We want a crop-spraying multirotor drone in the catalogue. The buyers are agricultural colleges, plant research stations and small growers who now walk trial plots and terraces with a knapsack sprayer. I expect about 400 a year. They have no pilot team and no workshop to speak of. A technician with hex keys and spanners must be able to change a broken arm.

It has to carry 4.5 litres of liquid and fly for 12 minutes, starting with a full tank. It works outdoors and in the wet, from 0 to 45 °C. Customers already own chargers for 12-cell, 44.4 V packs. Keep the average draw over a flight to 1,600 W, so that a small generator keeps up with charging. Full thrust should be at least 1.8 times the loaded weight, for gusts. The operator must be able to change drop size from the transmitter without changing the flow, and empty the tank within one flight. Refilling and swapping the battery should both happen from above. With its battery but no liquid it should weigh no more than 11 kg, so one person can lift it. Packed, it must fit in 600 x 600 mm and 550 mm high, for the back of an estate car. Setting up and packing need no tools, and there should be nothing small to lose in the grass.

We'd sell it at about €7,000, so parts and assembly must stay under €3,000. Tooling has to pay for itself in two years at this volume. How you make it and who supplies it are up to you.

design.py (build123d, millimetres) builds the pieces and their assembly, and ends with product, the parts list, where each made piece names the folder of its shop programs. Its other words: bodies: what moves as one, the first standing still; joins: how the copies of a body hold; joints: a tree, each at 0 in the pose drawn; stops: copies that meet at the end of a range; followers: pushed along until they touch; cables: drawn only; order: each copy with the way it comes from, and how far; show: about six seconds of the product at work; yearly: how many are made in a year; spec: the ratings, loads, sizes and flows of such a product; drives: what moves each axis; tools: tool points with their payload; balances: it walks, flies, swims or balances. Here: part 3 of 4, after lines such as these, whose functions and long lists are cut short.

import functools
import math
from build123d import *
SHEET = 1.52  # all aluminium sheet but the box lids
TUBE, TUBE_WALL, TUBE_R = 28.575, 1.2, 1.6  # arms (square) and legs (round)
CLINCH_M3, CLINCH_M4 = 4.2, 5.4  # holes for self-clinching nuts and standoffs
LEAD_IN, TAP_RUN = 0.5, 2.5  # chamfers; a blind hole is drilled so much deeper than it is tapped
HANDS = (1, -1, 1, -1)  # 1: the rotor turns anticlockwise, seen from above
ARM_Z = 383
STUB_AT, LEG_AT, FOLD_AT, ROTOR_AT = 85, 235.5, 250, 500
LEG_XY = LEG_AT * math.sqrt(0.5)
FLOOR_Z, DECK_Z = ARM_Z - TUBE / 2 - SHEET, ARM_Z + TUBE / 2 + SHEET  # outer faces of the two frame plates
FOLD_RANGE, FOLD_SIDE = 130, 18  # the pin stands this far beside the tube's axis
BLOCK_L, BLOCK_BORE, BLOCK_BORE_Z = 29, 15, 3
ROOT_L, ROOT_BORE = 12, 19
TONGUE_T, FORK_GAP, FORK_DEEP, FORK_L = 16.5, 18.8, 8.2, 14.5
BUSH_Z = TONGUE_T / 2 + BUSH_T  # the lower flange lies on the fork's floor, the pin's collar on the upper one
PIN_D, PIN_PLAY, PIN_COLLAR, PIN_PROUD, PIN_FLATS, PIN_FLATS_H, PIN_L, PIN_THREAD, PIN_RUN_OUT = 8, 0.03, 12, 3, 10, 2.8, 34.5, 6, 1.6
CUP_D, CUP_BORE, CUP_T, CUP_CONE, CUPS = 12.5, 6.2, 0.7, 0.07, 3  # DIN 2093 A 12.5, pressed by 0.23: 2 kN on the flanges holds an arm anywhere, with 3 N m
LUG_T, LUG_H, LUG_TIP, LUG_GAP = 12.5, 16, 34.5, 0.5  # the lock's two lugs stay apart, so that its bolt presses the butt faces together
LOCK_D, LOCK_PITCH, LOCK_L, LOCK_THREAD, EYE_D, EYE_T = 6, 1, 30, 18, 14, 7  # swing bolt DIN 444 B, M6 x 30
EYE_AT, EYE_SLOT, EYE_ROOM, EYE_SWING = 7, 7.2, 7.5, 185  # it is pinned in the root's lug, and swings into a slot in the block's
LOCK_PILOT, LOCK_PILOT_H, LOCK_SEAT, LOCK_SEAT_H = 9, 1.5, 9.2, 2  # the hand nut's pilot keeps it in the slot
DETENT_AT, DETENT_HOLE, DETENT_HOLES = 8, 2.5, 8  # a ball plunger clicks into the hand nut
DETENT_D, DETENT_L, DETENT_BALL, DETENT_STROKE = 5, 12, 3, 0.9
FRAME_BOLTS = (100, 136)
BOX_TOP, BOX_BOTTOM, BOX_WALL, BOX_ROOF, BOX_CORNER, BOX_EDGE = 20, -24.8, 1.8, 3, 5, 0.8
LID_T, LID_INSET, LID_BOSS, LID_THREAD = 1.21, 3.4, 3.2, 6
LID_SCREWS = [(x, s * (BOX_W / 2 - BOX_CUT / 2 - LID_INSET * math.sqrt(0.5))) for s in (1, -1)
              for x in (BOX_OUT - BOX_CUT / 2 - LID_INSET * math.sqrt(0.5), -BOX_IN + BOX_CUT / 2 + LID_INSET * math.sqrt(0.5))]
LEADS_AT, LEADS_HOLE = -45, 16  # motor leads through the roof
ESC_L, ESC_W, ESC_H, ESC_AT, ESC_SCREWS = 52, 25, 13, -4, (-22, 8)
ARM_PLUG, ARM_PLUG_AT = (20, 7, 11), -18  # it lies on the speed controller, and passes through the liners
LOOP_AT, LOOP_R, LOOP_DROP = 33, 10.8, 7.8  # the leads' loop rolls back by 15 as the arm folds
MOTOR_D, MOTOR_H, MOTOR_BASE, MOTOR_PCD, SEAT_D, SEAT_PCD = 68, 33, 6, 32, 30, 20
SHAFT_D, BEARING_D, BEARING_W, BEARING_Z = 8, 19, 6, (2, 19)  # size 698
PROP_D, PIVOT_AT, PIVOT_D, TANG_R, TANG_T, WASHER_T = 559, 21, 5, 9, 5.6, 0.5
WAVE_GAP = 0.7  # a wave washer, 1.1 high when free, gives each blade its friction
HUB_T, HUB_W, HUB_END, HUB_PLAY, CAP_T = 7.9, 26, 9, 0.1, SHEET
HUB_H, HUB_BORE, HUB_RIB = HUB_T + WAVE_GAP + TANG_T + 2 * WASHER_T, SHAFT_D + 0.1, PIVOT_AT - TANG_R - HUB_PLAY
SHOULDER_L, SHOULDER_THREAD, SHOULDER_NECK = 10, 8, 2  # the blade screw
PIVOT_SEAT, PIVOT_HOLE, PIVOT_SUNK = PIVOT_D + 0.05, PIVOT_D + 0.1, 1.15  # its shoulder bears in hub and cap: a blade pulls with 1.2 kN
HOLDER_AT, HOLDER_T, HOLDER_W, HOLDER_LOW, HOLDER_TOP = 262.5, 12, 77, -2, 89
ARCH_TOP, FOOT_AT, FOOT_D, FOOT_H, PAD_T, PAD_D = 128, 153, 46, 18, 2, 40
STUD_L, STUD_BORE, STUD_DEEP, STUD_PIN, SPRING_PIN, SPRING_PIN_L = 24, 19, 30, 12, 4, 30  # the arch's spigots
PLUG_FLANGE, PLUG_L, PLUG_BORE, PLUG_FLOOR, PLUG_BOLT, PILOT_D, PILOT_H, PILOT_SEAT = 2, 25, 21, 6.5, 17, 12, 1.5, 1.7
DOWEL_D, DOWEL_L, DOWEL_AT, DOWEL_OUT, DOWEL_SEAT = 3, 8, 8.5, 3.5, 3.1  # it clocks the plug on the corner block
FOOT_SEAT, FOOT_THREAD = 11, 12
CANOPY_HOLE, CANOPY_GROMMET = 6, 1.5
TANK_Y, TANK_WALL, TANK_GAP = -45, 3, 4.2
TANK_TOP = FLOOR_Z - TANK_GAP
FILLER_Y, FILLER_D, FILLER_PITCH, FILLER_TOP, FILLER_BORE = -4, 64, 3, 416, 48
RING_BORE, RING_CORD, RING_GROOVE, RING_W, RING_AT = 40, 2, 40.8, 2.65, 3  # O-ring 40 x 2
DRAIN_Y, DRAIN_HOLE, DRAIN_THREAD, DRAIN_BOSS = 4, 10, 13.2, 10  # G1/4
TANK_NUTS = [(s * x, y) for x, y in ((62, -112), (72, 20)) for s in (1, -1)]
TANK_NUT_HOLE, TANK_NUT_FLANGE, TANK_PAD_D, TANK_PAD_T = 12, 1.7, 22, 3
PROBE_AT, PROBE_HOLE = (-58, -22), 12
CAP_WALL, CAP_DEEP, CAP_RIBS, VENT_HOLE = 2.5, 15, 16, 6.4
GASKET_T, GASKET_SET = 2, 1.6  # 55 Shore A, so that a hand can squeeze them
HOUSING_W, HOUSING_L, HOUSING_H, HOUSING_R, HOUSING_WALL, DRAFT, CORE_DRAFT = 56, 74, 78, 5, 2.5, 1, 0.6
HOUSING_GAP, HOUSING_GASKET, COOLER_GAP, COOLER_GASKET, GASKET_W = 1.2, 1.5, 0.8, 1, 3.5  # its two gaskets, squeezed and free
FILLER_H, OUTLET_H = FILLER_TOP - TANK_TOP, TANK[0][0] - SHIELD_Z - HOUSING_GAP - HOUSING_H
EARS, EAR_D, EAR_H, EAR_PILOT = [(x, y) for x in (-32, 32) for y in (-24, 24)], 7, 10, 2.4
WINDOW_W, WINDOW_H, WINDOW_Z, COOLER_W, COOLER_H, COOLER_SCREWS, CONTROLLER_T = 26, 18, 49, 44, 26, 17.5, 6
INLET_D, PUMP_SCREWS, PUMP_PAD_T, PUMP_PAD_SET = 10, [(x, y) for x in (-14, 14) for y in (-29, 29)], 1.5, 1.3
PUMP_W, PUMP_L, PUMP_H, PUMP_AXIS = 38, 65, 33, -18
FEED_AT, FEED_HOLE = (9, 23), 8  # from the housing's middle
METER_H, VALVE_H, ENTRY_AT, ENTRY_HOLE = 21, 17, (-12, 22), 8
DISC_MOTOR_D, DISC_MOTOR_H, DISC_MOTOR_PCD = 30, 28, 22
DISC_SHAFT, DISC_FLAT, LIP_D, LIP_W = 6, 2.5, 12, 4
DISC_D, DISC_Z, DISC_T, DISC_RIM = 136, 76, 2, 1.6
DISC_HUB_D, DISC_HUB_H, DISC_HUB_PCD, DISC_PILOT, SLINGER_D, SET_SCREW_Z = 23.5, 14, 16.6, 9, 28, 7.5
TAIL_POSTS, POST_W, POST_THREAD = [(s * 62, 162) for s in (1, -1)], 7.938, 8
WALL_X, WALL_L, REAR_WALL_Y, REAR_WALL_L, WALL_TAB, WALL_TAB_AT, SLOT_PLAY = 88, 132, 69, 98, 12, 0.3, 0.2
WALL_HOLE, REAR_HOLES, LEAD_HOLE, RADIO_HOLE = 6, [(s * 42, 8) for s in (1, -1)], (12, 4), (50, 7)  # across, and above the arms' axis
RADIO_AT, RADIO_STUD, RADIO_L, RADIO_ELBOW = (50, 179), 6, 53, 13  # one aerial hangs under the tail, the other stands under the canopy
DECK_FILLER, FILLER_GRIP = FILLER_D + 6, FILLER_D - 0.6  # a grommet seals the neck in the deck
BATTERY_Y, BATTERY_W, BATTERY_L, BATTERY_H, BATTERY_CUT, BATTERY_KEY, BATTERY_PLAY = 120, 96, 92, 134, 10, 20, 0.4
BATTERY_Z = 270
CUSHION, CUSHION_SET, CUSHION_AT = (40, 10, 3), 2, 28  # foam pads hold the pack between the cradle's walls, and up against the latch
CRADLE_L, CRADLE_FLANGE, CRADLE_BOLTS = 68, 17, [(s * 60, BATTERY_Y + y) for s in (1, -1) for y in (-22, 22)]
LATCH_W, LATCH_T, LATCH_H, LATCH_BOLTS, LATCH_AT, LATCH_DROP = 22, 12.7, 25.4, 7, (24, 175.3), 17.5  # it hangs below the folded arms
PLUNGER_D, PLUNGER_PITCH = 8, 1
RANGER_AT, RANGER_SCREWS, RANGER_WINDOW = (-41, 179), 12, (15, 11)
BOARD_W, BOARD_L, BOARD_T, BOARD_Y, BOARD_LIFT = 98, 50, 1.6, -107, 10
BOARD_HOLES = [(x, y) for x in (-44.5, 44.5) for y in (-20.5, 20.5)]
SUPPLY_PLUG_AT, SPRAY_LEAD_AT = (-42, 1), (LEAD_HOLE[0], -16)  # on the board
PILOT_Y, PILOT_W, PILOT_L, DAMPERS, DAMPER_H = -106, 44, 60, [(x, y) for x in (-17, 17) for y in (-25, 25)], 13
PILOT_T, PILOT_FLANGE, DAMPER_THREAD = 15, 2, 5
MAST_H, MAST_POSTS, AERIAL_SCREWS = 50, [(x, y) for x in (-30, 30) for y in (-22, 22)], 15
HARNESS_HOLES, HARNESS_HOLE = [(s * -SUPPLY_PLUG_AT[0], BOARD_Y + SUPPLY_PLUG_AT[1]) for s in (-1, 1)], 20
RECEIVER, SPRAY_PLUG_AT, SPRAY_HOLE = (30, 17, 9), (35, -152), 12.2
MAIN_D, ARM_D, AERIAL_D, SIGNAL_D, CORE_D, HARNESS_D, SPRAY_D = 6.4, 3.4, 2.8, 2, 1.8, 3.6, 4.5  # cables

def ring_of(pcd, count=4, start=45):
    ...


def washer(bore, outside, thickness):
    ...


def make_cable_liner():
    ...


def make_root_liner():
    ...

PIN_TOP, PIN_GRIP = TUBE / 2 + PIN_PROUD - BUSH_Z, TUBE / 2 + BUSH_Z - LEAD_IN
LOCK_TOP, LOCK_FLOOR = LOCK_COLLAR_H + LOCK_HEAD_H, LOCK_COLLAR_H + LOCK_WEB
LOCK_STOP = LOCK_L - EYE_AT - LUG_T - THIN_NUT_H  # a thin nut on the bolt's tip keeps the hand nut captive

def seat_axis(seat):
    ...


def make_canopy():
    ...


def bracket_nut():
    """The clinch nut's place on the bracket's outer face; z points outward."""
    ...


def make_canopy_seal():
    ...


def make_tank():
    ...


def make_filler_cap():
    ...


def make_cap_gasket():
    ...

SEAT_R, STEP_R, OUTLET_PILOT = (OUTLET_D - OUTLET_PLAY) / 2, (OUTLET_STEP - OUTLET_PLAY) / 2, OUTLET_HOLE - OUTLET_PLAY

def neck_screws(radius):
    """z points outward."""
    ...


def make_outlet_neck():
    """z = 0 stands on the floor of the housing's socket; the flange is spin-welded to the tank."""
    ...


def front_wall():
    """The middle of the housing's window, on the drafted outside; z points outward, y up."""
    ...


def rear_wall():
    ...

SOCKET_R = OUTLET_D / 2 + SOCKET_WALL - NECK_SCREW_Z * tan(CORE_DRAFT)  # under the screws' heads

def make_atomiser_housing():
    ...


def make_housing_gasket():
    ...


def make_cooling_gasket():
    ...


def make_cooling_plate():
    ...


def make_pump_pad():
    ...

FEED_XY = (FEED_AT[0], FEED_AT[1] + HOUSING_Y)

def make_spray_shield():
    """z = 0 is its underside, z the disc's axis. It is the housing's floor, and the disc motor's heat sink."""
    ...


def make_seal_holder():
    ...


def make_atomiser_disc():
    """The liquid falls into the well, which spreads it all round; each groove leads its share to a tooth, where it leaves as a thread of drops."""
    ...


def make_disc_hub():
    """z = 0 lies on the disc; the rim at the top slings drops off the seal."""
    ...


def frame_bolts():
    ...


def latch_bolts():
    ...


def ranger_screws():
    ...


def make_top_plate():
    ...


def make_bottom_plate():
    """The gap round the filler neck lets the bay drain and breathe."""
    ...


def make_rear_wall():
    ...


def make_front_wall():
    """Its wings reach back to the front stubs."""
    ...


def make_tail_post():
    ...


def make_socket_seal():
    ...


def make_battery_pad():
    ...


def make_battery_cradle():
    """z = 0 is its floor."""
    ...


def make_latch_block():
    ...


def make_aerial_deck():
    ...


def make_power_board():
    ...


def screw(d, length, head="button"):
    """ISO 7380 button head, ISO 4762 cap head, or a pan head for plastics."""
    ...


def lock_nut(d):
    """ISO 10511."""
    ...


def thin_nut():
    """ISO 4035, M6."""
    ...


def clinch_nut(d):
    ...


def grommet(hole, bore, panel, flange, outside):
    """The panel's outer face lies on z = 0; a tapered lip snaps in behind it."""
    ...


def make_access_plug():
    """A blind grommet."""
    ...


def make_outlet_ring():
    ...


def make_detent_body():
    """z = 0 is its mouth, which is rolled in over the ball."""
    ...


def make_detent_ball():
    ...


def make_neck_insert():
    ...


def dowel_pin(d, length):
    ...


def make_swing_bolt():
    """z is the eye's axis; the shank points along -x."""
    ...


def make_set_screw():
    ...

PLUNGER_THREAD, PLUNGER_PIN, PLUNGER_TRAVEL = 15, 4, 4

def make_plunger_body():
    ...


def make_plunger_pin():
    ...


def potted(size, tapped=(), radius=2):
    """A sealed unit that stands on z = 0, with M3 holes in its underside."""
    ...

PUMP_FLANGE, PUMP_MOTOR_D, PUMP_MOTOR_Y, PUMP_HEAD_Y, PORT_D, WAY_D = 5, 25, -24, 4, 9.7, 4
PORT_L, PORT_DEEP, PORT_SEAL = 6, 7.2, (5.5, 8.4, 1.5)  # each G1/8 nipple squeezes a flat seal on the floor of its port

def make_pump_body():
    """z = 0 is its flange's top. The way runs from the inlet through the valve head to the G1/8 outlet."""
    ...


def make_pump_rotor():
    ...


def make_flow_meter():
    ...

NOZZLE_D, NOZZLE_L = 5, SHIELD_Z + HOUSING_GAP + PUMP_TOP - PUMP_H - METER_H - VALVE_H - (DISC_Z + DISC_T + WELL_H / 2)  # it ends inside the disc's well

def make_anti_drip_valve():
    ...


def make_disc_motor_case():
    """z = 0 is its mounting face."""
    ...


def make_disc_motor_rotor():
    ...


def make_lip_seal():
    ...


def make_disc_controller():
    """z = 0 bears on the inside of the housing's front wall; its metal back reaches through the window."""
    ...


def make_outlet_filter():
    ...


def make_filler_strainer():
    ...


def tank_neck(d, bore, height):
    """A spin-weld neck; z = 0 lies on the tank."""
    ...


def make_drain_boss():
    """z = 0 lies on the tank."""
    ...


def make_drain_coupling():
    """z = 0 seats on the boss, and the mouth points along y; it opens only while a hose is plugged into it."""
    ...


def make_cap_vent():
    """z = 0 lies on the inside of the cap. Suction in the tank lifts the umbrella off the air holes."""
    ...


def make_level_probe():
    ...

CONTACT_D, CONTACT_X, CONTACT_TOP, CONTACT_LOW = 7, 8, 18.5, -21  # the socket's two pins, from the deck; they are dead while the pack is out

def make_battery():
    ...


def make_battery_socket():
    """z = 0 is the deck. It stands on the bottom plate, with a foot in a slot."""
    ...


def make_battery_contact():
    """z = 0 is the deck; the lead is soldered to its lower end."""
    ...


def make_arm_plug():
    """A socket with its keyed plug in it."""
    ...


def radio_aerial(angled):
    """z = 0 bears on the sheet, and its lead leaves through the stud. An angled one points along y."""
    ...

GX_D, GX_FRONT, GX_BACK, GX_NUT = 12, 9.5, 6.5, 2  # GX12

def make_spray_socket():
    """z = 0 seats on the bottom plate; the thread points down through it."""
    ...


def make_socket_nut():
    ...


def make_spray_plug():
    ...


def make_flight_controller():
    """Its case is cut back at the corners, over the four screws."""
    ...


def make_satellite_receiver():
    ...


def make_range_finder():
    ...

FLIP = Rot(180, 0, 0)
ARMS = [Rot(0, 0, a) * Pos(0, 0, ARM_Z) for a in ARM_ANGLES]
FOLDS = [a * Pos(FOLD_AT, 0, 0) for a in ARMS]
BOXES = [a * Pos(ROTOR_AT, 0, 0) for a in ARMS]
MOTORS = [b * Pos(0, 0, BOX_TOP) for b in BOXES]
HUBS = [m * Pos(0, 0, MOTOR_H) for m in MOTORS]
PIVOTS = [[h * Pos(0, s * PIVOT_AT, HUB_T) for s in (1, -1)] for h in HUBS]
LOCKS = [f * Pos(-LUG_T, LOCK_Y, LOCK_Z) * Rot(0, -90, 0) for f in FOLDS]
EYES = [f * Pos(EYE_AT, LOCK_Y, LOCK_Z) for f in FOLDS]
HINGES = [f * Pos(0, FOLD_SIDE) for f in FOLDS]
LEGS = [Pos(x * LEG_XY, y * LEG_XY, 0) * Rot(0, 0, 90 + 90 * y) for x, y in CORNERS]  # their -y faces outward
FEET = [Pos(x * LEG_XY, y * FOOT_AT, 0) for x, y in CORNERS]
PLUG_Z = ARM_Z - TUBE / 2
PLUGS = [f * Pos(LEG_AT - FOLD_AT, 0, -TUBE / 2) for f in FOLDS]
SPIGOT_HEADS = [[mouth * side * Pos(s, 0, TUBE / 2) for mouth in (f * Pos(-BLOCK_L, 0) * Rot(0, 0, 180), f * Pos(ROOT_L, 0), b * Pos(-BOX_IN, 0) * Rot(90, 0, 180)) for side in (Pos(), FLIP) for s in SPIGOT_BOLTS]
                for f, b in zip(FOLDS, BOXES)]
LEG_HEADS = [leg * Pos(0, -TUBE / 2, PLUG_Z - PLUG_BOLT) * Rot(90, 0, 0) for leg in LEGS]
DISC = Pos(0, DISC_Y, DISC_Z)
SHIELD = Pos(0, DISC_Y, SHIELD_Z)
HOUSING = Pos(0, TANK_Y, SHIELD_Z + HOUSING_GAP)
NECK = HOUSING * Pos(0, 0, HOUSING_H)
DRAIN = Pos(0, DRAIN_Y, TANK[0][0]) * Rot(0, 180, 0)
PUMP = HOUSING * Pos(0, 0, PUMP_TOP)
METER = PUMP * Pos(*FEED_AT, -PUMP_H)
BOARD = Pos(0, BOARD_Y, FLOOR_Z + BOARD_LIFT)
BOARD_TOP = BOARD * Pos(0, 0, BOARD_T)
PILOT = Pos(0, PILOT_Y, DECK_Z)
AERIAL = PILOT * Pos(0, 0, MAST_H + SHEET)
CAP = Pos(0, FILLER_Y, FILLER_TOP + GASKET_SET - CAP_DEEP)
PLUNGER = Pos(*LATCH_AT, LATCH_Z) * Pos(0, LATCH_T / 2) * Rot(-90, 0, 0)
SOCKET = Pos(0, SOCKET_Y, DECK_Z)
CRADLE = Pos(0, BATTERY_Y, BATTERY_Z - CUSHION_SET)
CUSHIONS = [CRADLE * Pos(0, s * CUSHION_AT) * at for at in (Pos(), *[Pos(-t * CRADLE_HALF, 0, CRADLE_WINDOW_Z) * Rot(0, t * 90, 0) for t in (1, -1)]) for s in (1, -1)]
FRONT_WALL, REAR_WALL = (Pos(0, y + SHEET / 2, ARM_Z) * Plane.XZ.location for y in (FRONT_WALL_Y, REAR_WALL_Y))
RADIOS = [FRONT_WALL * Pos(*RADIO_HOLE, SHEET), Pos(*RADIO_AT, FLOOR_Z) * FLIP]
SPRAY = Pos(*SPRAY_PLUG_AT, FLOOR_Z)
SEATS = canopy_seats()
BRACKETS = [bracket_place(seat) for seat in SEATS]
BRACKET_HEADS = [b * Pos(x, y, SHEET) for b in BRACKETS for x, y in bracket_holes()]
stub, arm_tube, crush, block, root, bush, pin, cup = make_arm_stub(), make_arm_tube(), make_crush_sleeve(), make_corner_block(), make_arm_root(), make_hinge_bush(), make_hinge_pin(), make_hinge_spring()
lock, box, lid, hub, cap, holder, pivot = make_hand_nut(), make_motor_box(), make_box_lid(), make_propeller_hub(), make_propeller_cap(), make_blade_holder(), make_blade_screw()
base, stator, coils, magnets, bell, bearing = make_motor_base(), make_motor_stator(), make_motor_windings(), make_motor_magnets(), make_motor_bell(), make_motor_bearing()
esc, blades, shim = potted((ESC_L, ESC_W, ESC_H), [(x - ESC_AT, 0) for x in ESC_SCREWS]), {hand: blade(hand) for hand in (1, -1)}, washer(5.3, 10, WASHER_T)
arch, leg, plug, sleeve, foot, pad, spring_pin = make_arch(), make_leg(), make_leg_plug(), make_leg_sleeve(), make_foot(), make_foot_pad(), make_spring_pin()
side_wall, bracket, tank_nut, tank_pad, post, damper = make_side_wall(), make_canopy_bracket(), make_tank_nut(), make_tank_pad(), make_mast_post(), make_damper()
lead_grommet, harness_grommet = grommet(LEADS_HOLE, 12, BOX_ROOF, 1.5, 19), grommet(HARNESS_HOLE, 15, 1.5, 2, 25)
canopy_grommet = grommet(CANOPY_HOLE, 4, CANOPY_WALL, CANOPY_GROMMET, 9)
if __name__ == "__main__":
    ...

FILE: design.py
    liner, root_liner, contact, detent, ball, dowel = make_cable_liner(), make_root_liner(), make_battery_contact(), make_detent_body(), make_detent_ball(), dowel_pin(DOWEL_D, DOWEL_L)
    swing_bolt, eye_pin = make_swing_bolt(), dowel_pin(LOCK_D, LUG_H)
    standoff, canopy_washer, arm_plug, port_seal, insert = washer(3, CLINCH_M3, BOARD_LIFT), washer(3.2, 7, 0.5), make_arm_plug(), washer(*PORT_SEAL), make_neck_insert()
    tail_post, cushion, access_plug, thin, wall_grommet = make_tail_post(), make_battery_pad(), make_access_plug(), thin_nut(), grommet(WALL_HOLE, 4, SHEET, 1.5, 9)
    assembly = Compound(children=[
        Pos(0, 0, FLOOR_Z) * make_bottom_plate(),  # Bottom plate-1
        Pos(0, 0, DECK_Z - SHEET) * make_top_plate(),  # Top plate-1
        *[Pos(s * WALL_X - SHEET / 2, 0, ARM_Z) * Plane.YZ.location * side_wall for s in (-1, 1)],  # Side wall
        REAR_WALL * make_rear_wall(),  # Rear wall-1
        FRONT_WALL * make_front_wall(),  # Front wall-1
        *[at * wall_grommet for at in (FRONT_WALL * Pos(*LEAD_HOLE, SHEET), *[REAR_WALL * Pos(x, y) * FLIP for x, y in REAR_HOLES])],  # Wall grommet
        Pos(0, FILLER_Y, DECK_Z) * grommet(DECK_FILLER, FILLER_GRIP, SHEET, 2, DECK_FILLER + 6),  # Filler grommet-1
        *[Pos(x, y, DECK_Z) * access_plug for x, y in TANK_NUTS],  # Access plug
        *[Pos(x, y, ARM_Z) * tail_post for x, y in TAIL_POSTS],  # Tail post
        *[Pos(x, y, ARM_Z) * side * Pos(0, 0, DECK_Z - ARM_Z) * screw(4, 8) for side in (FLIP, Pos()) for x, y in TAIL_POSTS],  # Post screw with thread lock
        *[a * Pos(STUB_AT, 0, 0) * stub for a in ARMS],  # Arm stub
        *[a * Pos(r, 0, -TUBE / 2) * crush for a in ARMS for r in FRAME_BOLTS],  # Crush sleeve
        *[Pos(x, y, DECK_Z) * screw(4, 35) for x, y in frame_bolts()],  # Frame screw with thread lock
        *[Pos(x, y, FLOOR_Z) * FLIP * clinch_nut(4) for x, y in frame_bolts()],  # Frame nut
        *[f * block for f in FOLDS],  # Corner block
        *[f * Pos(-LEAD_IN, 0, BLOCK_BORE_Z) * Rot(0, -90, 0) * liner for f in FOLDS],  # Cable liner
        *[f * root for f in FOLDS],  # Arm root
        *[f * Pos(LEAD_IN, 0, 0) * Rot(0, 90, 0) * root_liner for f in FOLDS],  # Root liner
        *[h * side * Pos(0, 0, TONGUE_T / 2) * bush for h in HINGES for side in (Pos(), FLIP)],  # Hinge bush
        *[h * Pos(0, 0, BUSH_Z) * pin for h in HINGES],  # Hinge pin
        *[h * FLIP * Pos(0, 0, TUBE / 2 + k * CUP_T) * cup for h in HINGES for k in range(CUPS)],  # Hinge spring
        *[h * FLIP * Pos(0, 0, TUBE / 2 + CUPS * CUP_T + CUP_CONE) * lock_nut(6) for h in HINGES],  # Hinge nut
        *[at * swing_bolt for at in EYES],  # Swing bolt
        *[at * Pos(0, 0, -LUG_H / 2) * eye_pin for at in EYES],  # Eye pin
        *[at * lock for at in LOCKS],  # Hand nut
        *[at * Pos(0, 0, LOCK_STOP) * thin for at in LOCKS],  # Stop nut with thread lock
        *[at * Pos(0, DETENT_AT) * detent for at in LOCKS],  # Detent body with thread lock
        *[at * Pos(0, DETENT_AT) * ball for at in LOCKS],  # Detent ball
        *[f * Pos(ROOT_L, 0, 0) * arm_tube for f in FOLDS],  # Arm tube
        *[head * screw(4, 6) for heads in SPIGOT_HEADS for head in heads],  # Spigot screw with thread lock
        *[head * screw(4, 35) for head in LEG_HEADS],  # Through bolt
        *[head * Pos(0, 0, -TUBE) * FLIP * lock_nut(4) for head in LEG_HEADS],  # Through nut
        *[b * box for b in BOXES],  # Motor box
        *[b * Pos(0, 0, BOX_BOTTOM - LID_T) * lid for b in BOXES],  # Box lid
        *[b * Pos(x, y, BOX_BOTTOM - LID_T) * FLIP * screw(3, 6) for b in BOXES for x, y in [*LID_SCREWS, *[(x, 0) for x in ESC_SCREWS]]],  # Lid screw with thread lock
        *[b * Pos(ESC_AT, 0, BOX_BOTTOM) * esc for b in BOXES],  # Speed controller
        *[b * Pos(ARM_PLUG_AT, -LOOP_R, BOX_BOTTOM + ESC_H) * arm_plug for b in BOXES],  # Arm plug
        *[m * Pos(LEADS_AT, 0, 0) * lead_grommet for m in MOTORS],  # Lead grommet
        *[m * base for m in MOTORS],  # Motor base
        *[m * stator for m in MOTORS],  # Motor stator
        *[m * coils for m in MOTORS],  # Motor windings
        *[m * Pos(0, 0, z) * bearing for m in MOTORS for z in BEARING_Z],  # Motor bearing
        *[m * bell for m in MOTORS],  # Motor bell
        *[m * magnets for m in MOTORS],  # Motor magnets
        *[m * Pos(x, y, -BOX_ROOF) * FLIP * screw(4, 8) for m in MOTORS for x, y in ring_of(MOTOR_PCD)],  # Motor screw with thread lock
        *[h * hub for h in HUBS],  # Propeller hub
        *[h * Pos(0, 0, HUB_H) * cap for h in HUBS],  # Propeller cap
        *[h * Pos(x, y, HUB_H + CAP_T) * screw(3, 22, "cap") for h in HUBS for x, y in ring_of(SEAT_PCD)],  # Hub screw with thread lock
        *[p * Pos(0, 0, -PIVOT_SUNK) * pivot for pair in PIVOTS for p in pair],  # Blade screw with thread lock
        *[p * shim for pair in PIVOTS for p in pair],  # Wave washer
        *[p * Pos(0, 0, WAVE_GAP + z) * shim for pair in PIVOTS for p in pair for z in (0, WASHER_T + TANG_T)],  # Blade washer
        *[p * Pos(0, 0, WAVE_GAP + WASHER_T + TANG_T / 2) * Rot(0, 0, 180) * blades[1] for pair in PIVOTS[::2] for p in pair],  # Propeller blade CCW
        *[p * Pos(0, 0, WAVE_GAP + WASHER_T + TANG_T / 2) * Rot(0, 0, 180) * blades[-1] for pair in PIVOTS[1::2] for p in pair],  # Propeller blade CW
        *[a * Plane.YZ.offset(HOLDER_AT).location * holder for a in ARMS],  # Blade holder
        *[at * plug for at in PLUGS],  # Leg plug
        *[at * Pos(-DOWEL_AT, 0, DOWEL_OUT - DOWEL_L) * dowel for at in PLUGS],  # Plug dowel
        *[at * Pos(0, 0, PLUG_Z - PLUG_FLOOR) * FLIP * screw(6, 16, "cap") for at in LEGS],  # Plug screw with thread lock
        *[at * Pos(0, 0, ARCH_TOP) * leg for at in LEGS],  # Leg
        *[at * Pos(0, 0, ARCH_TOP) * sleeve for at in LEGS],  # Leg sleeve
        *[at * Pos(0, 0, ARCH_TOP + STUD_PIN) * Rot(0, 90, 0) * spring_pin for at in LEGS],  # Spring pin
        *[Plane.YZ.offset(s * LEG_XY).location * arch for s in (-1, 1)],  # Arch
        *[at * foot for at in FEET],  # Foot
        *[at * pad for at in FEET],  # Foot pad
        *[at * Pos(0, 0, FOOT_SEAT) * FLIP * screw(6, 16, "cap") for at in FEET],  # Foot screw with thread lock
        make_canopy(),  # Canopy-1
        Pos(0, 0, DECK_Z) * make_canopy_seal(),  # Canopy seal-1
        *[b * bracket for b in BRACKETS],  # Canopy bracket
        *[b * bracket_nut() * Pos(0, 0, -SHEET) * FLIP * clinch_nut(3) for b in BRACKETS],  # Bracket nut
        *[seat_axis(seat) * canopy_grommet for seat in SEATS],  # Canopy grommet
        *[seat_axis(seat) * Pos(0, 0, CANOPY_GROMMET - 0.2) * canopy_washer for seat in SEATS],  # Canopy washer
        *[seat_axis(seat) * Pos(0, 0, CANOPY_GROMMET + 0.3) * screw(3, 10) for seat in SEATS],  # Canopy screw with nylon patch
        *[head * screw(3, 8) for head in BRACKET_HEADS],  # Small bolt
        *[head * Pos(0, 0, -2 * SHEET) * FLIP * lock_nut(3) for head in BRACKET_HEADS],  # Small nut
        Pos(0, TANK_Y, 0) * make_tank(),  # Tank-1
        Pos(0, FILLER_Y, TANK_TOP) * tank_neck(FILLER_D, FILLER_BORE, FILLER_H),  # Filler neck-1
        NECK * make_outlet_neck(),  # Outlet neck-1
        *[NECK * seat * insert for seat in neck_screws(STEP_R - 0.15)],  # Neck insert
        *[NECK * seat * screw(3, 6) for seat in neck_screws(SOCKET_R)],  # Neck screw with nylon patch
        NECK * Pos(0, 0, RING_AT + RING_W / 2) * make_outlet_ring(),  # Outlet ring-1
        DRAIN * make_drain_boss(),  # Drain boss-1
        DRAIN * Pos(0, 0, DRAIN_BOSS) * make_drain_coupling(),  # Drain coupling with thread sealant-1
        *[Pos(x, y, TANK_TOP) * tank_nut for x, y in TANK_NUTS],  # Tank nut
        *[Pos(x, y, TANK_TOP + (TANK_NUT_FLANGE + TANK_GAP - TANK_PAD_T) / 2) * tank_pad for x, y in TANK_NUTS],  # Tank pad
        *[Pos(x, y, FLOOR_Z + SHEET) * screw(5, 12) for x, y in TANK_NUTS],  # Tank screw with thread lock

        Pos(*PROBE_AT, TANK_TOP) * grommet(PROBE_HOLE, 8, TANK_WALL, 1.5, 15),  # Probe grommet-1
        Pos(*PROBE_AT, TANK_TOP + 1.5) * make_level_probe(),  # Level probe-1
        Pos(0, FILLER_Y, FILLER_TOP) * make_filler_strainer(),  # Filler strainer-1
        CAP * make_filler_cap(),  # Filler cap-1
        CAP * Pos(0, 0, CAP_DEEP - GASKET_T) * make_cap_gasket(),  # Cap gasket-1
        CAP * Pos(0, 0, CAP_DEEP) * make_cap_vent(),  # Cap vent-1
        HOUSING * make_atomiser_housing(),  # Atomiser housing-1
        HOUSING * Pos(0, 0, -(HOUSING_GAP + HOUSING_GASKET) / 2) * make_housing_gasket(),  # Housing gasket-1
        HOUSING * Pos(0, 0, HOUSING_H) * make_outlet_filter(),  # Outlet filter-1
        HOUSING * front_wall() * Pos(0, 0, (COOLER_GAP - COOLER_GASKET) / 2) * make_cooling_gasket(),  # Cooling gasket-1
        HOUSING * front_wall() * Pos(0, 0, COOLER_GAP) * make_cooling_plate(),  # Cooling plate-1
        HOUSING * front_wall() * Pos(0, 0, -HOUSING_WALL) * make_disc_controller(),  # Disc controller-1
        HOUSING * rear_wall() * grommet(ENTRY_HOLE, SPRAY_D - 0.3, HOUSING_WALL, 1.5, 11),  # Entry grommet-1
        PUMP * make_pump_pad(),  # Pump pad-1
        PUMP * make_pump_body(),  # Pump body-1
        PUMP * make_pump_rotor(),  # Pump rotor-1
        METER * make_flow_meter(),  # Flow meter-1
        METER * Pos(0, 0, -METER_H) * make_anti_drip_valve(),  # Anti drip valve-1
        *[METER * Pos(0, 0, z + (PORT_L + PORT_DEEP - PORT_SEAL[2]) / 2) * port_seal for z in (0, -METER_H)],  # Port seal
        SHIELD * Pos(0, 0, -SHEET) * make_spray_shield(),  # Spray shield-1
        SHIELD * Pos(*FEED_XY) * grommet(FEED_HOLE, NOZZLE_D - 0.2, SHEET, 1.5, 11),  # Nozzle grommet-1
        SHIELD * Pos(0, 0, -SHEET - LIP_W) * make_seal_holder(),  # Seal holder-1
        SHIELD * Pos(0, 0, -SHEET - LIP_W) * make_lip_seal(),  # Lip seal-1
        SHIELD * make_disc_motor_case(),  # Disc motor case-1
        SHIELD * make_disc_motor_rotor(),  # Disc motor rotor-1
        *[HOUSING * Pos(x, y, HOUSING_H) * screw(3, 8) for x, y in PUMP_SCREWS],  # Pump screw with thread lock
        *[HOUSING * front_wall() * Pos(s * COOLER_SCREWS, 0, COOLER_GAP + SHEET) * screw(3, 8) for s in (1, -1)],  # Cooling plate screw with thread lock
        *[SHIELD * Pos(x, y, -SHEET - LIP_W) * FLIP * screw(3, 10) for x, y in ring_of(DISC_MOTOR_PCD)],  # Disc motor screw with thread lock
        *[HOUSING * Pos(x, y, -HOUSING_GAP - SHEET) * FLIP * screw(2.9, 9.5, "pan") for x, y in EARS],  # Shield screw
        DISC * make_atomiser_disc(),  # Atomiser disc-1
        DISC * Pos(0, 0, DISC_T) * make_disc_hub(),  # Disc hub-1
        DISC * Pos(DISC_FLAT + 8, 0, DISC_T + SET_SCREW_Z) * Rot(0, 90, 0) * make_set_screw(),  # Set screw with thread lock-1
        *[DISC * Pos(x, y, 0) * FLIP * screw(3, 8) for x, y in ring_of(DISC_HUB_PCD, 3, 60)],  # Disc screw with thread lock
        CRADLE * make_battery_cradle(),  # Battery cradle-1
        *[at * cushion for at in CUSHIONS],  # Battery pad
        *[Pos(x, y, FLOOR_Z - SHEET) * FLIP * clinch_nut(4) for x, y in CRADLE_BOLTS],  # Cradle nut
        *[Pos(x, y, FLOOR_Z + SHEET) * screw(4, 8) for x, y in CRADLE_BOLTS],  # Cradle screw with thread lock
        Pos(0, BATTERY_Y, BATTERY_Z) * make_battery(),  # Battery-1
        SOCKET * make_battery_socket(),  # Battery socket-1
        *[SOCKET * Pos(s * CONTACT_X, 0) * contact for s in (1, -1)],  # Battery contact
        SOCKET * Pos(0, 0, -SHEET - CUSHION_SET) * make_socket_seal(),  # Socket seal-1
        Pos(*LATCH_AT, FLOOR_Z - LATCH_H / 2) * make_latch_block(),  # Latch block-1
        *[Pos(x, y, FLOOR_Z + SHEET) * screw(4, 8) for x, y in latch_bolts()],  # Latch screw with thread lock
        PLUNGER * make_plunger_body(),  # Latch plunger body-1
        PLUNGER * make_plunger_pin(),  # Latch plunger pin-1
        BOARD * make_power_board(),  # Power board-1
        *[Pos(x, BOARD_Y + y, FLOOR_Z) * standoff for x, y in BOARD_HOLES],  # Board standoff
        *[BOARD_TOP * Pos(x, y) * screw(3, 6) for x, y in BOARD_HOLES],  # Board screw with thread lock
        BOARD_TOP * Pos(*SUPPLY_PLUG_AT) * potted((4.6, 14, 8), radius=0.9),  # Avionics plug-1
        BOARD_TOP * Pos(*SPRAY_LEAD_AT) * potted((20, 6, 11), radius=0.9),  # Spray lead plug-1
        SPRAY * Pos(0, 0, SHEET) * make_spray_socket(),  # Spray socket-1
        SPRAY * make_socket_nut(),  # Socket nut with thread lock-1
        SPRAY * Pos(0, 0, -GX_NUT) * make_spray_plug(),  # Spray plug-1
        *[Pos(x, y, DECK_Z) * harness_grommet for x, y in HARNESS_HOLES],  # Harness grommet
        *[PILOT * Pos(x, y) * damper for x, y in DAMPERS],  # Damper
        PILOT * Pos(0, 0, DAMPER_H) * make_flight_controller(),  # Flight controller-1
        *[PILOT * Pos(x, y, DAMPER_H + PILOT_FLANGE) * screw(3, 6) for x, y in DAMPERS],  # Controller screw with thread lock
        *[PILOT * Pos(x, y) * post for x, y in MAST_POSTS],  # Mast post
        PILOT * Pos(0, 0, MAST_H) * make_aerial_deck(),  # Aerial deck-1
        AERIAL * make_satellite_receiver(),  # Satellite receiver-1
        PILOT * Pos(0, 0, DAMPER_H + PILOT_T) * potted(RECEIVER),  # Radio receiver-1
        RADIOS[0] * radio_aerial(True),  # Nose aerial-1
        RADIOS[1] * radio_aerial(False),  # Tail aerial-1
        *[at * Pos(0, 0, -SHEET) * FLIP * thin for at in RADIOS],  # Aerial nut with thread lock
        Pos(*RANGER_AT, FLOOR_Z + SHEET) * make_range_finder(),  # Range finder-1
        *[PILOT * Pos(x, y, -SHEET) * FLIP * screw(3, 6) for x, y in DAMPERS + MAST_POSTS],  # Deck screw with thread lock
        *[AERIAL * Pos(x, y) * screw(3, 6) for x, y in MAST_POSTS],  # Mast screw with thread lock
        *[AERIAL * Pos(s * AERIAL_SCREWS, 0, -SHEET) * FLIP * screw(3, 6) for s in (1, -1)],  # Aerial screw with nylon patch
        *[Pos(x, y, FLOOR_Z) * FLIP * screw(3, 6) for x, y in ranger_screws()],  # Range finder screw with nylon patch
    ])


# ================================================================ the product
def point(place, x=0, y=0, z=0):
    return [round(v, 3) for v in (place * Pos(x, y, z)).position]


def way(place, x=0, y=0, z=0):
    return [round(v, 5) for v in ((place * Pos(x, y, z)).position - place.position).normalized()]


def some(name, count, batch=0):
    """The names of a batch of copies."""
    return [f"{name}-{batch * count + k + 1}" for k in range(count)]


def made(name, material, finish, **more):
    return {name: {"folder": name.lower().replace(" ", "_"), "material": material, "finish": finish, **more}}


def bought(name, what, material, finish, grams, **more):
    return {name: {"bought": what, "material": material, "finish": finish, "grams": grams, **more}}


def stainless(what, *names):
    return {name: {"bought": what, "material": "stainless steel 304", "finish": "stainless steel"} for name in names}


def thread(d, pitch, start, end, male=False):
    return {"male": male, "d": d, "pitch": pitch, "from": list(start), "to": list(end)}


def tapped(d, pitch, places, start, end):
    return [thread(d, pitch, (x, y, start), (x, y, end)) for x, y in places]


AL, SHEET_AL, BENT_AL, BRIGHT = "aluminium 6061-T6", "aluminium 6061-T6", "aluminium 5052-H32", "aluminium"
MOTOR = "brushless outrunner motor 6215, 170 KV, 44.4 V, 600 W lasting and 1400 W peak, sensorless, two sealed 698 bearings"
DISC_MOTOR = "brushless motor 3028, 44.4 V, 80 W, 7000 rpm, enclosed, sensorless, shaft 6 with flat"
PUMP_NAME = "diaphragm pump with brushless motor, driver and speed input, 44.4 V 9 W, 1 L/min, 2 bar, FKM valves, G1/8 outlet"
SOCKET_NAME = "floating blind-mate plug with two moulded-in 7 mm anti-spark pins, 500 V 150 A"
DETENT_NAME = "ball plunger M5 x 12, stainless, ball 3, stroke 0.9, 6 to 12 N"
PLUNGER_NAME = "index plunger M8x1, pin 4, travel 4, no rest position"
PIECES = {
    **made("Bottom plate", SHEET_AL, BRIGHT), **made("Top plate", SHEET_AL, BRIGHT), **made("Side wall", SHEET_AL, BRIGHT), **made("Rear wall", SHEET_AL, BRIGHT),
    **made("Front wall", BENT_AL, BRIGHT), **made("Tail post", AL, BRIGHT), **made("Arm stub", AL, BRIGHT), **made("Arm tube", AL, BRIGHT), **made("Crush sleeve", AL, BRIGHT),
    **made("Corner block", AL, BRIGHT), **made("Arm root", AL, BRIGHT),
    **made("Hinge pin", "stainless steel 303", "stainless steel", threads=[thread(PIN_THREAD, 1, (0, 0, -PIN_L), (0, 0, -PIN_GRIP - PIN_RUN_OUT), True)]),
    **made("Hand nut", "stainless steel 303", "stainless steel", threads=tapped(LOCK_D, LOCK_PITCH, [(0, 0)], -LOCK_PILOT_H, LOCK_FLOOR)),
    **made("Motor box", AL, BRIGHT), **made("Box lid", SHEET_AL, BRIGHT), **made("Propeller hub", AL, "black anodised"), **made("Propeller cap", SHEET_AL, "black anodised"),
    **made("Blade holder", "foam", "black foam"), **made("Cable liner", "rubber EPDM", "black rubber"), **made("Root liner", "rubber EPDM", "black rubber"),
    **made("Leg", AL, "polished aluminium"), **made("Leg plug", AL, BRIGHT), **made("Leg sleeve", "foam", "black foam"), **made("Arch", "aluminium A356", "chrome"),
    **made("Foot", AL, "chrome"), **made("Foot pad", "rubber EPDM", "black rubber"),
    **made("Canopy", "ASA", "white plastic"), **made("Canopy seal", "foam", "black foam"), **made("Canopy bracket", BENT_AL, BRIGHT),
    **made("Tank", "HDPE", "#e6e8df plastic"), **made("Outlet neck", "HDPE", "#e6e8df plastic"), **made("Tank pad", "rubber EPDM", "black rubber"),
    **made("Battery pad", "foam", "black foam"), **made("Socket seal", "foam", "black foam"),
    **made("Filler cap", "PP", "black plastic", threads=[thread(FILLER_D, FILLER_PITCH, (0, 0, 0), (0, 0, CAP_DEEP))]),
    **made("Cap gasket", "rubber FKM", "black rubber"), **made("Housing gasket", "rubber FKM", "black rubber"), **made("Cooling gasket", "rubber FKM", "black rubber"), **made("Pump pad", "rubber FKM", "black rubber"),
    **made("Atomiser housing", "PA6-GF30", "black plastic"), **made("Seal holder", AL, "black anodised"),
    **made("Spray shield", BENT_AL, "black anodised"), **made("Atomiser disc", "PA6-GF30", "black plastic"), **made("Disc hub", AL, "black anodised"),
    **made("Cooling plate", SHEET_AL, BRIGHT), **made("Battery cradle", BENT_AL, BRIGHT), **made("Aerial deck", SHEET_AL, BRIGHT), **made("Power board", "FR4", "green"),
    **made("Latch block", AL, BRIGHT, threads=[thread(PLUNGER_D, PLUNGER_PITCH, (0, LATCH_T / 2, LATCH_H / 2 - LATCH_DROP), (0, -LATCH_T / 2, LATCH_H / 2 - LATCH_DROP))]),
    **stainless("ISO7380 M4x35", "Frame screw with thread lock", "Through bolt"), **stainless("ISO10511 M4", "Through nut"), **stainless("ISO10511 M3", "Small nut"),
    **stainless("ISO7380 M4x8", "Motor screw with thread lock", "Cradle screw with thread lock", "Post screw with thread lock", "Latch screw with thread lock"),
    **stainless("ISO7380 M4x6", "Spigot screw with thread lock"), **stainless("ISO7380 M5x12", "Tank screw with thread lock"), **stainless("ISO2338 3x8", "Plug dowel"),
    **stainless("ISO7040 M6", "Hinge nut"), **stainless("ISO4035 M6", "Aerial nut with thread lock", "Stop nut with thread lock"), **stainless("ISO2338 6x16", "Eye pin"), **stainless("DIN137 M5", "Wave washer"),
    **stainless("ISO7380 M3x6", "Lid screw with thread lock", "Board screw with thread lock", "Deck screw with thread lock", "Mast screw with thread lock", "Controller screw with thread lock",
                "Aerial screw with nylon patch", "Range finder screw with nylon patch", "Neck screw with nylon patch"),
    **stainless("ISO7380 M3x8", "Small bolt", "Pump screw with thread lock", "Cooling plate screw with thread lock", "Disc screw with thread lock"),
    **stainless("ISO7380 M3x10", "Canopy screw with nylon patch", "Disc motor screw with thread lock"), **stainless("ISO7089 M3", "Canopy washer"), **stainless("ISO4762 M3x22", "Hub screw with thread lock"),
    **stainless("ISO4762 M6x16", "Plug screw with thread lock", "Foot screw with thread lock"), **stainless("TAPPING 2.9x9.5", "Shield screw"),
    **stainless("ISO4026 M4x8", "Set screw with thread lock"), **stainless("STANDOFF M3x10", "Board standoff"),
    **stainless("CLINCH M4", "Frame nut", "Cradle nut"), **stainless("CLINCH M3", "Bracket nut"),
    "Outlet ring": {"bought": "ORING 40x2", "material": "rubber FKM", "finish": "black rubber"}, "Neck insert": {"bought": "INSERT M3x4"},
    **bought("Hinge spring", "disc spring DIN 2093 A, 12.5 x 6.2 x 0.7, 660 N, stainless", "stainless spring steel 301", "stainless steel", 0.51),
    **bought("Swing bolt", "eye bolt DIN 444 B, M6 x 30, A4-70", "stainless steel 316", "stainless steel", 12, threads=[thread(LOCK_D, LOCK_PITCH, (-LOCK_L, 0, 0), (LOCK_THREAD - LOCK_L, 0, 0), True)]),
    **bought("Detent body with thread lock", DETENT_NAME, "stainless steel", "stainless steel", 1.4, threads=[thread(DETENT_D, 0.8, (0, 0, 0), (0, 0, -DETENT_L), True)]),
    **bought("Detent ball", DETENT_NAME, "hardened stainless steel", "stainless steel", 0.11),
    **bought("Blade washer", "thrust washer 5.3 x 10 x 0.5, plastic", "filled pa6 with solid lubricant", "dark grey plastic", 0.04),
    **bought("Blade screw with thread lock", "shoulder screw 5 x 10, M4, 12.9, black zinc flake", "alloy steel 12.9", "blackened steel", 4,
             threads=[thread(4, 0.7, (0, 0, -SHOULDER_NECK), (0, 0, -SHOULDER_THREAD), True)]),
    **bought("Hinge bush", "flanged plain bush 8 x 10 x 5.5, flange 15, plastic", "filled pa6 with solid lubricant", "dark grey plastic", 0.37),
    **bought("Spring pin", "slotted spring pin ISO 8752 4 x 30, stainless", "stainless steel", "stainless steel", 1.8),
    **bought("Tank nut", "spin-weld insert for rotomoulded tanks, closed, with a stainless M5 thread", "HDPE", "#e6e8df plastic", 3.5, threads=tapped(5, 0.8, [(0, 0)], TANK_GAP, -8)),
    **bought("Drain boss", "spin-weld boss for rotomoulded tanks, G1/4", "HDPE", "#e6e8df plastic", 1.5, threads=tapped(DRAIN_THREAD, 1.337, [(0, 0)], DRAIN_BOSS, 0)),
    **bought("Drain coupling with thread sealant", "self-closing quick coupling, elbow, G1/4, FKM seals", "PP", "white plastic", 9, threads=[thread(DRAIN_THREAD, 1.337, (0, 0, 0), (0, 0, 1 - DRAIN_BOSS), True)]),
    **bought("Port seal", "flat seal 5.5 x 8.4 x 1.5, FKM", "rubber FKM", "black rubber", 0.1),
    **bought("Mast post", "hexagon standoff M3 x 50, female-female, aluminium", "aluminium", BRIGHT, 3.2, threads=tapped(3, 0.5, [(0, 0)], 0, 8) + tapped(3, 0.5, [(0, 0)], MAST_H, MAST_H - 8)),
    **bought("Damper", "silicone gel mount 8 x 13, M3, two tapped holes, 0.5 N/mm", "silicone", "black rubber", 1.5,
             threads=tapped(3, 0.5, [(0, 0)], 0, DAMPER_THREAD) + tapped(3, 0.5, [(0, 0)], DAMPER_H, DAMPER_H - DAMPER_THREAD)),
    **bought("Lead grommet", "rubber grommet for a 16 mm hole, 16 x 12, 3 mm panel", "rubber EPDM", "black rubber", 1, flexible=True),
    **bought("Probe grommet", "rubber grommet for a 12 mm hole, 12 x 8, 3 mm panel, FKM", "rubber FKM", "black rubber", 1.4, flexible=True),
    **bought("Harness grommet", "rubber grommet for a 20 mm hole, 20 x 15, 1.5 mm panel", "rubber EPDM", "black rubber", 1.7, flexible=True),
    **bought("Canopy grommet", "rubber grommet for a 6 mm hole, 6 x 4, 1.5 mm panel", "rubber EPDM", "white rubber", 0.2, flexible=True),
    **bought("Wall grommet", "rubber grommet for a 6 mm hole, 6 x 4, 1.5 mm panel", "rubber EPDM", "black rubber", 0.2, flexible=True),
    **bought("Access plug", "blind rubber grommet for a 12 mm hole, 1.5 mm panel", "rubber EPDM", "black rubber", 1, flexible=True),
    **bought("Filler grommet", "rubber grommet for a 70 mm hole, 70 x 63.4, 1.5 mm panel", "rubber EPDM", "black rubber", 7, flexible=True),
    **bought("Entry grommet", "strain relief grommet for an 8 mm hole, cable 4.5, 2.5 mm panel", "rubber EPDM", "black rubber", 0.4, flexible=True),
    **bought("Nozzle grommet", "rubber grommet for an 8 mm hole, 8 x 4.8, 1.5 mm panel, FKM", "rubber FKM", "black rubber", 0.5, flexible=True),
    **bought("Motor base", MOTOR, "aluminium 7075", "black anodised", 48, threads=tapped(4, 0.7, ring_of(MOTOR_PCD), 0, MOTOR_BASE)),
    **bought("Motor stator", MOTOR, "silicon steel", "dark grey steel", 112), **bought("Motor windings", MOTOR, "copper", "copper", 62),
    **bought("Motor bearing", MOTOR, "bearing steel", "steel", 7), **bought("Motor magnets", MOTOR, "neodymium", "nickel", 28),
    **bought("Motor bell", MOTOR, "aluminium and steel", "black anodised", 76, threads=tapped(3, 0.5, ring_of(SEAT_PCD), MOTOR_H, MOTOR_H - 6.5)),
    **bought("Speed controller", "brushless speed controller 60 A, 6 to 14 cells, potted", "aluminium and resin", "black anodised", 48, threads=tapped(3, 0.5, [(x - ESC_AT, 0) for x in ESC_SCREWS], 0, 6)),
    **bought("Propeller blade CCW", "folding propeller blade 22 x 7 inch, anticlockwise", "carbon-filled nylon", "#6f7377 plastic", 27),
    **bought("Propeller blade CW", "folding propeller blade 22 x 7 inch, clockwise", "carbon-filled nylon", "#6f7377 plastic", 27),
    **bought("Pump body", PUMP_NAME, "PPS and steel", "dark grey plastic", 85, threads=tapped(3, 0.5, PUMP_SCREWS, 0, -PUMP_FLANGE) + tapped(PORT_D, 0.907, [FEED_AT], -PUMP_H, PORT_DEEP - PUMP_H)),
    **bought("Pump rotor", PUMP_NAME, "stainless steel and magnet", "stainless steel", 22),
    **bought("Flow meter", "Hall turbine flow meter 5 V, 0.2 to 2 L/min, G1/8", "PP", "white plastic", 12,
             threads=[thread(PORT_D, 0.907, (0, 0, 0), (0, 0, PORT_L), True), thread(PORT_D, 0.907, (0, 0, -METER_H), (0, 0, PORT_DEEP - METER_H))]),
    **bought("Anti drip valve", "anti-drip check valve G1/8 with nozzle, opens at 0.3 bar", "PP", "black plastic", 4, threads=[thread(PORT_D, 0.907, (0, 0, 0), (0, 0, PORT_L), True)]),
    **bought("Disc motor case", DISC_MOTOR, "aluminium, steel and copper", "black anodised", 58, threads=tapped(3, 0.5, ring_of(DISC_MOTOR_PCD), 0, 6.5)),
    **bought("Disc motor rotor", DISC_MOTOR, "stainless steel and magnet", "stainless steel", 27),
    **bought("Disc controller", "brushless speed controller 6 A, 60 V, with a 5 V outlet and through terminals for pump and flow meter, potted", "aluminium and resin", "black plastic", 16,
             threads=tapped(3, 0.5, [(COOLER_SCREWS, 0), (-COOLER_SCREWS, 0)], 0, 1 - CONTROLLER_T)),
    **bought("Lip seal", "rotary shaft seal 6 x 12 x 4, FKM", "rubber FKM", "black rubber", 0.7),
    **bought("Outlet filter", "suction strainer 22 x 44, 80 mesh, push-on 10", "PP and stainless mesh", "white plastic", 6),
    **bought("Filler strainer", "filler basket strainer 48 x 70, 30 mesh", "PP and stainless mesh", "white plastic", 10),
    **bought("Filler neck", "spin-weld neck for rotomoulded tanks, M64 x 3", "HDPE", "#e6e8df plastic", 34, threads=[thread(FILLER_D, FILLER_PITCH, (0, 0, FILLER_H), (0, 0, FILLER_H - CAP_DEEP), True)]),
    **bought("Cap vent", "umbrella vent valve 16, snap-in 6.4, opens at 10 mbar, FKM", "rubber FKM", "black rubber", 0.6),
    **bought("Level probe", "capacitive level sensor 5 V, rod 8 x 120", "PP", "white plastic", 14),
    **bought("Battery", "lithium battery pack 12S 44.4 V 10 Ah 444 Wh, 150 A, with protection, thermistor and recessed anti-spark sleeves", "cells in a PC-ABS case", "dark grey plastic", 2400),
    **bought("Battery socket", SOCKET_NAME, "PA6", "black plastic", 11),
    **bought("Battery contact", SOCKET_NAME, "brass, gold-plated", "brass", 9),
    **bought("Arm plug", "keyed plug pair with two 4 mm contacts and a signal pin, 500 V 60 A", "PA6 and brass", "yellow plastic", 5),
    **bought("Avionics plug", "JST PH 6-pole board socket with plug, 2 A", "PA6 and brass", "white plastic", 1),
    **bought("Spray lead plug", "JST XH 7-pole board socket with plug, 3 A a pole", "PA6 and brass", "white plastic", 1.6),
    **bought("Spray socket", "GX aviation connector, 12 mm panel socket, 7 pins, 125 V, 3 A, sealed", "zinc alloy, nickel plated", "nickel", 6.3, threads=[thread(GX_D, 1, (0, 0, 0), (0, 0, -GX_FRONT), True)]),
    **bought("Socket nut with thread lock", "panel nut M12 x 1", "nickel-plated brass", "nickel", 1, threads=tapped(GX_D, 1, [(0, 0)], 0, -GX_NUT)),
    **bought("Spray plug", "GX aviation plug GX12-7, angled, moulded on its cable, 125 V, 3 A", "TPU and brass", "black plastic", 12, threads=tapped(GX_D, 1, [(0, 0)], 0, -7.5)),
    **bought("Latch plunger body", PLUNGER_NAME, "stainless steel", "stainless steel", 6, threads=[thread(PLUNGER_D, PLUNGER_PITCH, (0, 0, -1), (0, 0, -PLUNGER_THREAD), True)]),
    **bought("Latch plunger pin", PLUNGER_NAME, "steel pin with a pa6 knob", "black", 6),
    **bought("Flight controller", "flight controller for crop sprayers, 5 V 2.5 W, with gyroscopes and barometer", "aluminium", "black anodised", 55),
    **bought("Satellite receiver", "GNSS receiver with aerial and compass, 5 V 0.6 W", "ABS", "white plastic", 36, threads=tapped(3, 0.5, [(AERIAL_SCREWS, 0), (-AERIAL_SCREWS, 0)], 0, 6)),
    **bought("Radio receiver", "radio receiver 2.4 GHz with telemetry and two aerial sockets, 5 V 0.5 W", "ABS", "black plastic", 7),
    **bought("Nose aerial", "stub aerial 2.4 GHz, angled, M6 stud, with coaxial lead", "TPU and brass", "black plastic", 7, threads=[thread(RADIO_STUD, 1, (0, 0, 0), (0, 0, -7), True)]),
    **bought("Tail aerial", "stub aerial 2.4 GHz, straight, M6 stud, with coaxial lead", "TPU and brass", "black plastic", 6, threads=[thread(RADIO_STUD, 1, (0, 0, 0), (0, 0, -7), True)]),
    **bought("Range finder", "laser range finder 5 V 0.4 W, 12 m, sealed", "PC", "black plastic", 11, threads=tapped(3, 0.5, [(RANGER_SCREWS, 0), (-RANGER_SCREWS, 0)], 0, 6)),
}

ABOVE, BELOW = [0, 0, 1], [0, 0, -1]


def put(copies, side=None, travel=0):
    return {"put": [copies] if isinstance(copies, str) else copies, **({"from": side, "travel": travel} if side else {})}


def bolt_up(numbers, heads, name="Through", travel=40):
    """Bolts that point the same way, then their nuts."""
    return [put([f"{name} bolt-{n}" for n in numbers], way(heads, z=1), travel), put([f"{name} nut-{n}" for n in numbers], way(heads, z=-1), 10)]


BODIES = {"frame": ["Bottom plate-1"]}
JOINS, JOINTS, STOPS, FOLLOWERS, DRIVES, STUB_STEPS, ARM_STEPS, PROP_STEPS = [], [], [], [], [], [], [], []
BLADE_NAMES, LOCK_OUT, HOLDER_LIFT = [], round(360 * (LOCK_STOP - LOCK_FLOOR) / LOCK_PITCH), 120
for k, (arm, fold, hand) in enumerate(zip(ARMS, FOLDS, HANDS)):
    n, outward, inward = k + 1, way(arm, x=1), way(arm, x=-1)
    fixed = [f"Motor base-{n}", f"Motor stator-{n}", f"Motor windings-{n}", *some("Motor bearing", 2, k)]
    turning = [f"Motor bell-{n}", f"Motor magnets-{n}"]
    wings = some("Propeller blade CCW" if hand > 0 else "Propeller blade CW", 2, k // 2)
    lid_screws, washers, pivots = some("Lid screw with thread lock", 6, k), some("Blade washer", 4, k), some("Blade screw with thread lock", 2, k)
    waves, screws, detent = some("Wave washer", 2, k), some("Spigot screw with thread lock", 12, k), [f"Detent body with thread lock-{n}", f"Detent ball-{n}"]
    BODIES[f"arm {n}"] = [f"Arm root-{n}", f"Root liner-{n}", f"Arm tube-{n}", f"Motor box-{n}", f"Box lid-{n}", f"Speed controller-{n}", f"Arm plug-{n}", f"Lead grommet-{n}", f"Eye pin-{n}", *some("Hinge bush", 2, k),
                          *fixed, *lid_screws, *screws[4:], *some("Motor screw with thread lock", 4, k)]
    BODIES[f"bolt {n}"], BODIES[f"lock {n}"] = [f"Swing bolt-{n}", f"Stop nut with thread lock-{n}"], [f"Hand nut-{n}"]
    BODIES[f"detent {n}"], BODIES[f"holder {n}"] = detent[1:], [f"Blade holder-{n}"]
    BODIES[f"rotor {n}"] = [*turning, f"Propeller hub-{n}", f"Propeller cap-{n}", *some("Hub screw with thread lock", 4, k), *pivots, *washers, *waves]
    JOINS += [[name, f"Arm stub-{n}", "glue"] for name in (f"Corner block-{n}", *some("Crush sleeve", 2, k))] + [[f"{name}-{n}", f"Arm tube-{n}", "glue"] for name in ("Arm root", "Motor box")]
    JOINS += [[f"Plug dowel-{n}", f"Leg plug-{n}", "press"], [f"Eye pin-{n}", f"Arm root-{n}", "press"], [f"Arm plug-{n}", f"Speed controller-{n}", "glue"]]
    JOINS += [[bush_name, f"Arm root-{n}", "press"] for bush_name in some("Hinge bush", 2, k)]
    JOINS += [[f"Lead grommet-{n}", f"Motor box-{n}", "snap"], [f"Cable liner-{n}", f"Corner block-{n}", "press"], [f"Root liner-{n}", f"Arm root-{n}", "press"]]
    JOINS += [[f"Leg sleeve-{n}", f"Leg-{n}", "press"], [f"Foot pad-{n}", f"Foot-{n}", "glue"], [f"Spring pin-{n}", f"Leg-{n}", "press"]]
    JOINTS += [
        {"name": f"fold {n}", "type": "hinge", "on": "frame", "moves": f"arm {n}", "at": point(fold, y=FOLD_SIDE), "axis": ABOVE, "range": [0, FOLD_RANGE],
         "after": {f"lock {n}": LOCK_OUT, f"bolt {n}": EYE_SWING}, "holds_by": [f"Hinge bush-{2 * n}", f"Corner block-{n}"]},
        {"name": f"bolt {n}", "type": "hinge", "on": f"arm {n}", "moves": f"bolt {n}", "at": point(EYES[k]), "axis": ABOVE, "range": [0, EYE_SWING], "after": {f"lock {n}": LOCK_OUT}, "holds_by": "hand"},
        {"name": f"lock {n}", "type": "screw", "on": f"bolt {n}", "moves": f"lock {n}", "at": point(LOCKS[k]), "axis": inward, "pitch": LOCK_PITCH, "range": [0, LOCK_OUT],
         "holds_by": [f"Detent ball-{n}", f"Hand nut-{n}"]},
        {"name": f"detent {n}", "type": "slide", "on": "frame", "moves": f"detent {n}", "at": point(LOCKS[k], y=DETENT_AT), "axis": outward, "range": [0, DETENT_STROKE]},
        {"name": f"rotor {n}", "type": "hinge", "on": f"arm {n}", "moves": f"rotor {n}", "at": point(MOTORS[k]), "axis": [0, 0, hand]},
        {"name": f"holder {n}", "type": "slide", "on": f"arm {n}", "moves": f"holder {n}", "at": point(arm, HOLDER_AT), "axis": ABOVE, "range": [0, HOLDER_LIFT], "loose": True,
         "after": {f"blade {n}a": 30, f"blade {n}b": 30}}]
    FOLLOWERS.append({"joint": f"detent {n}", "between": [f"Detent ball-{n}", f"Hand nut-{n}"], "toward": -1})
    STOPS += [{"joint": f"fold {n}", "at": at, "between": [f"Arm root-{n}", f"Corner block-{n}"]} for at in (0, FOLD_RANGE)]
    STOPS.append({"joint": f"lock {n}", "at": LOCK_OUT, "between": [f"Hand nut-{n}", f"Stop nut with thread lock-{n}"]})
    DRIVES.append({"joint": f"rotor {n}", "by": [f"Motor stator-{n}", f"Motor bell-{n}"], "rated": 1.2, "peak": 2.2, "speed": 5500 * 6, "brake": False})
    for side, wing, rubs, at, axis in zip("ab", wings, washers[::2], PIVOTS[k], (BELOW, ABOVE)):  # 90 is open
        BODIES[f"blade {n}{side}"] = [wing]
        BLADE_NAMES.append(f"blade {n}{side}")
        JOINTS.append({"name": f"blade {n}{side}", "type": "hinge", "on": f"rotor {n}", "moves": f"blade {n}{side}", "at": point(at), "axis": axis, "range": [0, 180], "holds_by": [rubs, wing]})
        STOPS += [{"joint": f"blade {n}{side}", "at": end, "between": [wing, f"Propeller hub-{n}"]} for end in (0, 180)]
    screw_in = [put(screws[i:i + 2], way(SPIGOT_HEADS[k][i], z=1), 10) for i in range(0, 12, 2)]
    STUB_STEPS += [{"group": f"stub {n}", "steps": [
        put(f"Corner block-{n}"), put(f"Cable liner-{n}", outward, 20), put(detent, outward, 15), put(f"Arm stub-{n}", inward, 40), *screw_in[:2], put(some("Crush sleeve", 2, k), ABOVE, 32),
        {"group": f"plug {n}", "steps": [put(f"Leg plug-{n}"), put(f"Plug dowel-{n}", ABOVE, 10)]}, put(f"@plug {n}", BELOW, 10), put(f"Plug screw with thread lock-{n}", BELOW, 45)]}, put(f"@stub {n}", ABOVE, 60)]
    ARM_STEPS += [{"group": f"arm {n}", "steps": [
        put(f"Motor box-{n}"), put(f"Lead grommet-{n}", ABOVE, 10), put(fixed + turning, ABOVE, 20), put(some("Motor screw with thread lock", 4, k), BELOW, 55),
        put(f"Arm tube-{n}", inward, 40), *screw_in[4:], put(f"Arm root-{n}", inward, 40), *screw_in[2:4],
        put(f"Root liner-{n}", inward, 20), put(f"Hinge bush-{2 * k + 1}", ABOVE, 15), put(f"Hinge bush-{2 * k + 2}", BELOW, 15),
        put(f"Swing bolt-{n}", way(arm, y=-1), 16), put(f"Eye pin-{n}", ABOVE, 18)]},
        put(f"@arm {n}", outward, 40), put(f"Hinge pin-{n}", ABOVE, 45), *[put(cup, BELOW, 15) for cup in some("Hinge spring", CUPS, k)], put(f"Hinge nut-{n}", BELOW, 12),
        put(f"Hand nut-{n}", inward, 14), put(f"Stop nut with thread lock-{n}", inward, 6),
        # the leads are drawn through the arm and plugged in before the lid goes on
        {"group": f"lid {n}", "steps": [put(f"Box lid-{n}"), put(f"Speed controller-{n}", ABOVE, 10), put(lid_screws[4:], BELOW, 10), put(f"Arm plug-{n}", ABOVE, 10)]},
        put(f"@lid {n}", BELOW, 30), put(lid_screws[:4], BELOW, 10)]
    PROP_STEPS += [{"group": f"propeller {n}", "steps": [
        put(f"Propeller hub-{n}"), put(waves, ABOVE, 12), put(washers[::2], ABOVE, 12), put(wings[0], ABOVE, 25), put(wings[1], way(arm, y=-1), 50), put(washers[1::2], ABOVE, 5),
        put(f"Propeller cap-{n}", ABOVE, 5), put(pivots, ABOVE, 20)]},
        put(f"@propeller {n}", ABOVE, 20), put(some("Hub screw with thread lock", 4, k), ABOVE, 25), put(f"Blade holder-{n}", inward, 45)]

BODIES |= {"disc": ["Disc motor rotor-1", "Disc hub-1", "Atomiser disc-1", "Set screw with thread lock-1", *some("Disc screw with thread lock", 3)], "pump": ["Pump rotor-1"],
           "battery": ["Battery-1"], "latch": ["Latch plunger pin-1"], "cap": ["Filler cap-1", "Cap gasket-1", "Cap vent-1"]}
JOINTS += [
    {"name": "disc", "type": "hinge", "on": "frame", "moves": "disc", "at": point(SHIELD), "axis": ABOVE},
    {"name": "pump", "type": "hinge", "on": "frame", "moves": "pump", "at": point(PUMP, z=PUMP_AXIS), "axis": [0, 1, 0]},
    {"name": "latch", "type": "slide", "on": "frame", "moves": "latch", "at": point(PLUNGER), "axis": [0, 1, 0], "range": [0, PLUNGER_TRAVEL]},
    {"name": "battery", "type": "slide", "on": "frame", "moves": "battery", "at": [0, BATTERY_Y, ARM_Z], "axis": ABOVE, "range": [0, BATTERY_H], "comes_out": True, "after": {"latch": PLUNGER_TRAVEL},
     "holds_by": ["Latch plunger pin-1", "Battery-1"]},
    {"name": "cap", "type": "screw", "on": "frame", "moves": "cap", "at": point(CAP), "axis": ABOVE, "pitch": FILLER_PITCH, "range": [0, 360 * CAP_DEEP / FILLER_PITCH], "comes_out": True}]
DRIVES += [{"joint": "disc", "by": ["Disc motor case-1", "Disc motor rotor-1"], "rated": 0.08, "peak": 0.2, "speed": 6000 * 6, "brake": False},
           {"joint": "pump", "by": ["Pump body-1", "Pump rotor-1"], "rated": 0.02, "peak": 0.04, "speed": 3000 * 6, "brake": False}]
# Hinge bushes, spring pins and the outlet filter are sold with their own interference; they are drawn at the size of their seats
BOARD_PLUGS = ["Avionics plug-1", "Spray lead plug-1"]
DECK_GROMMETS = [*some("Harness grommet", 2), *some("Access plug", 4), "Filler grommet-1"]
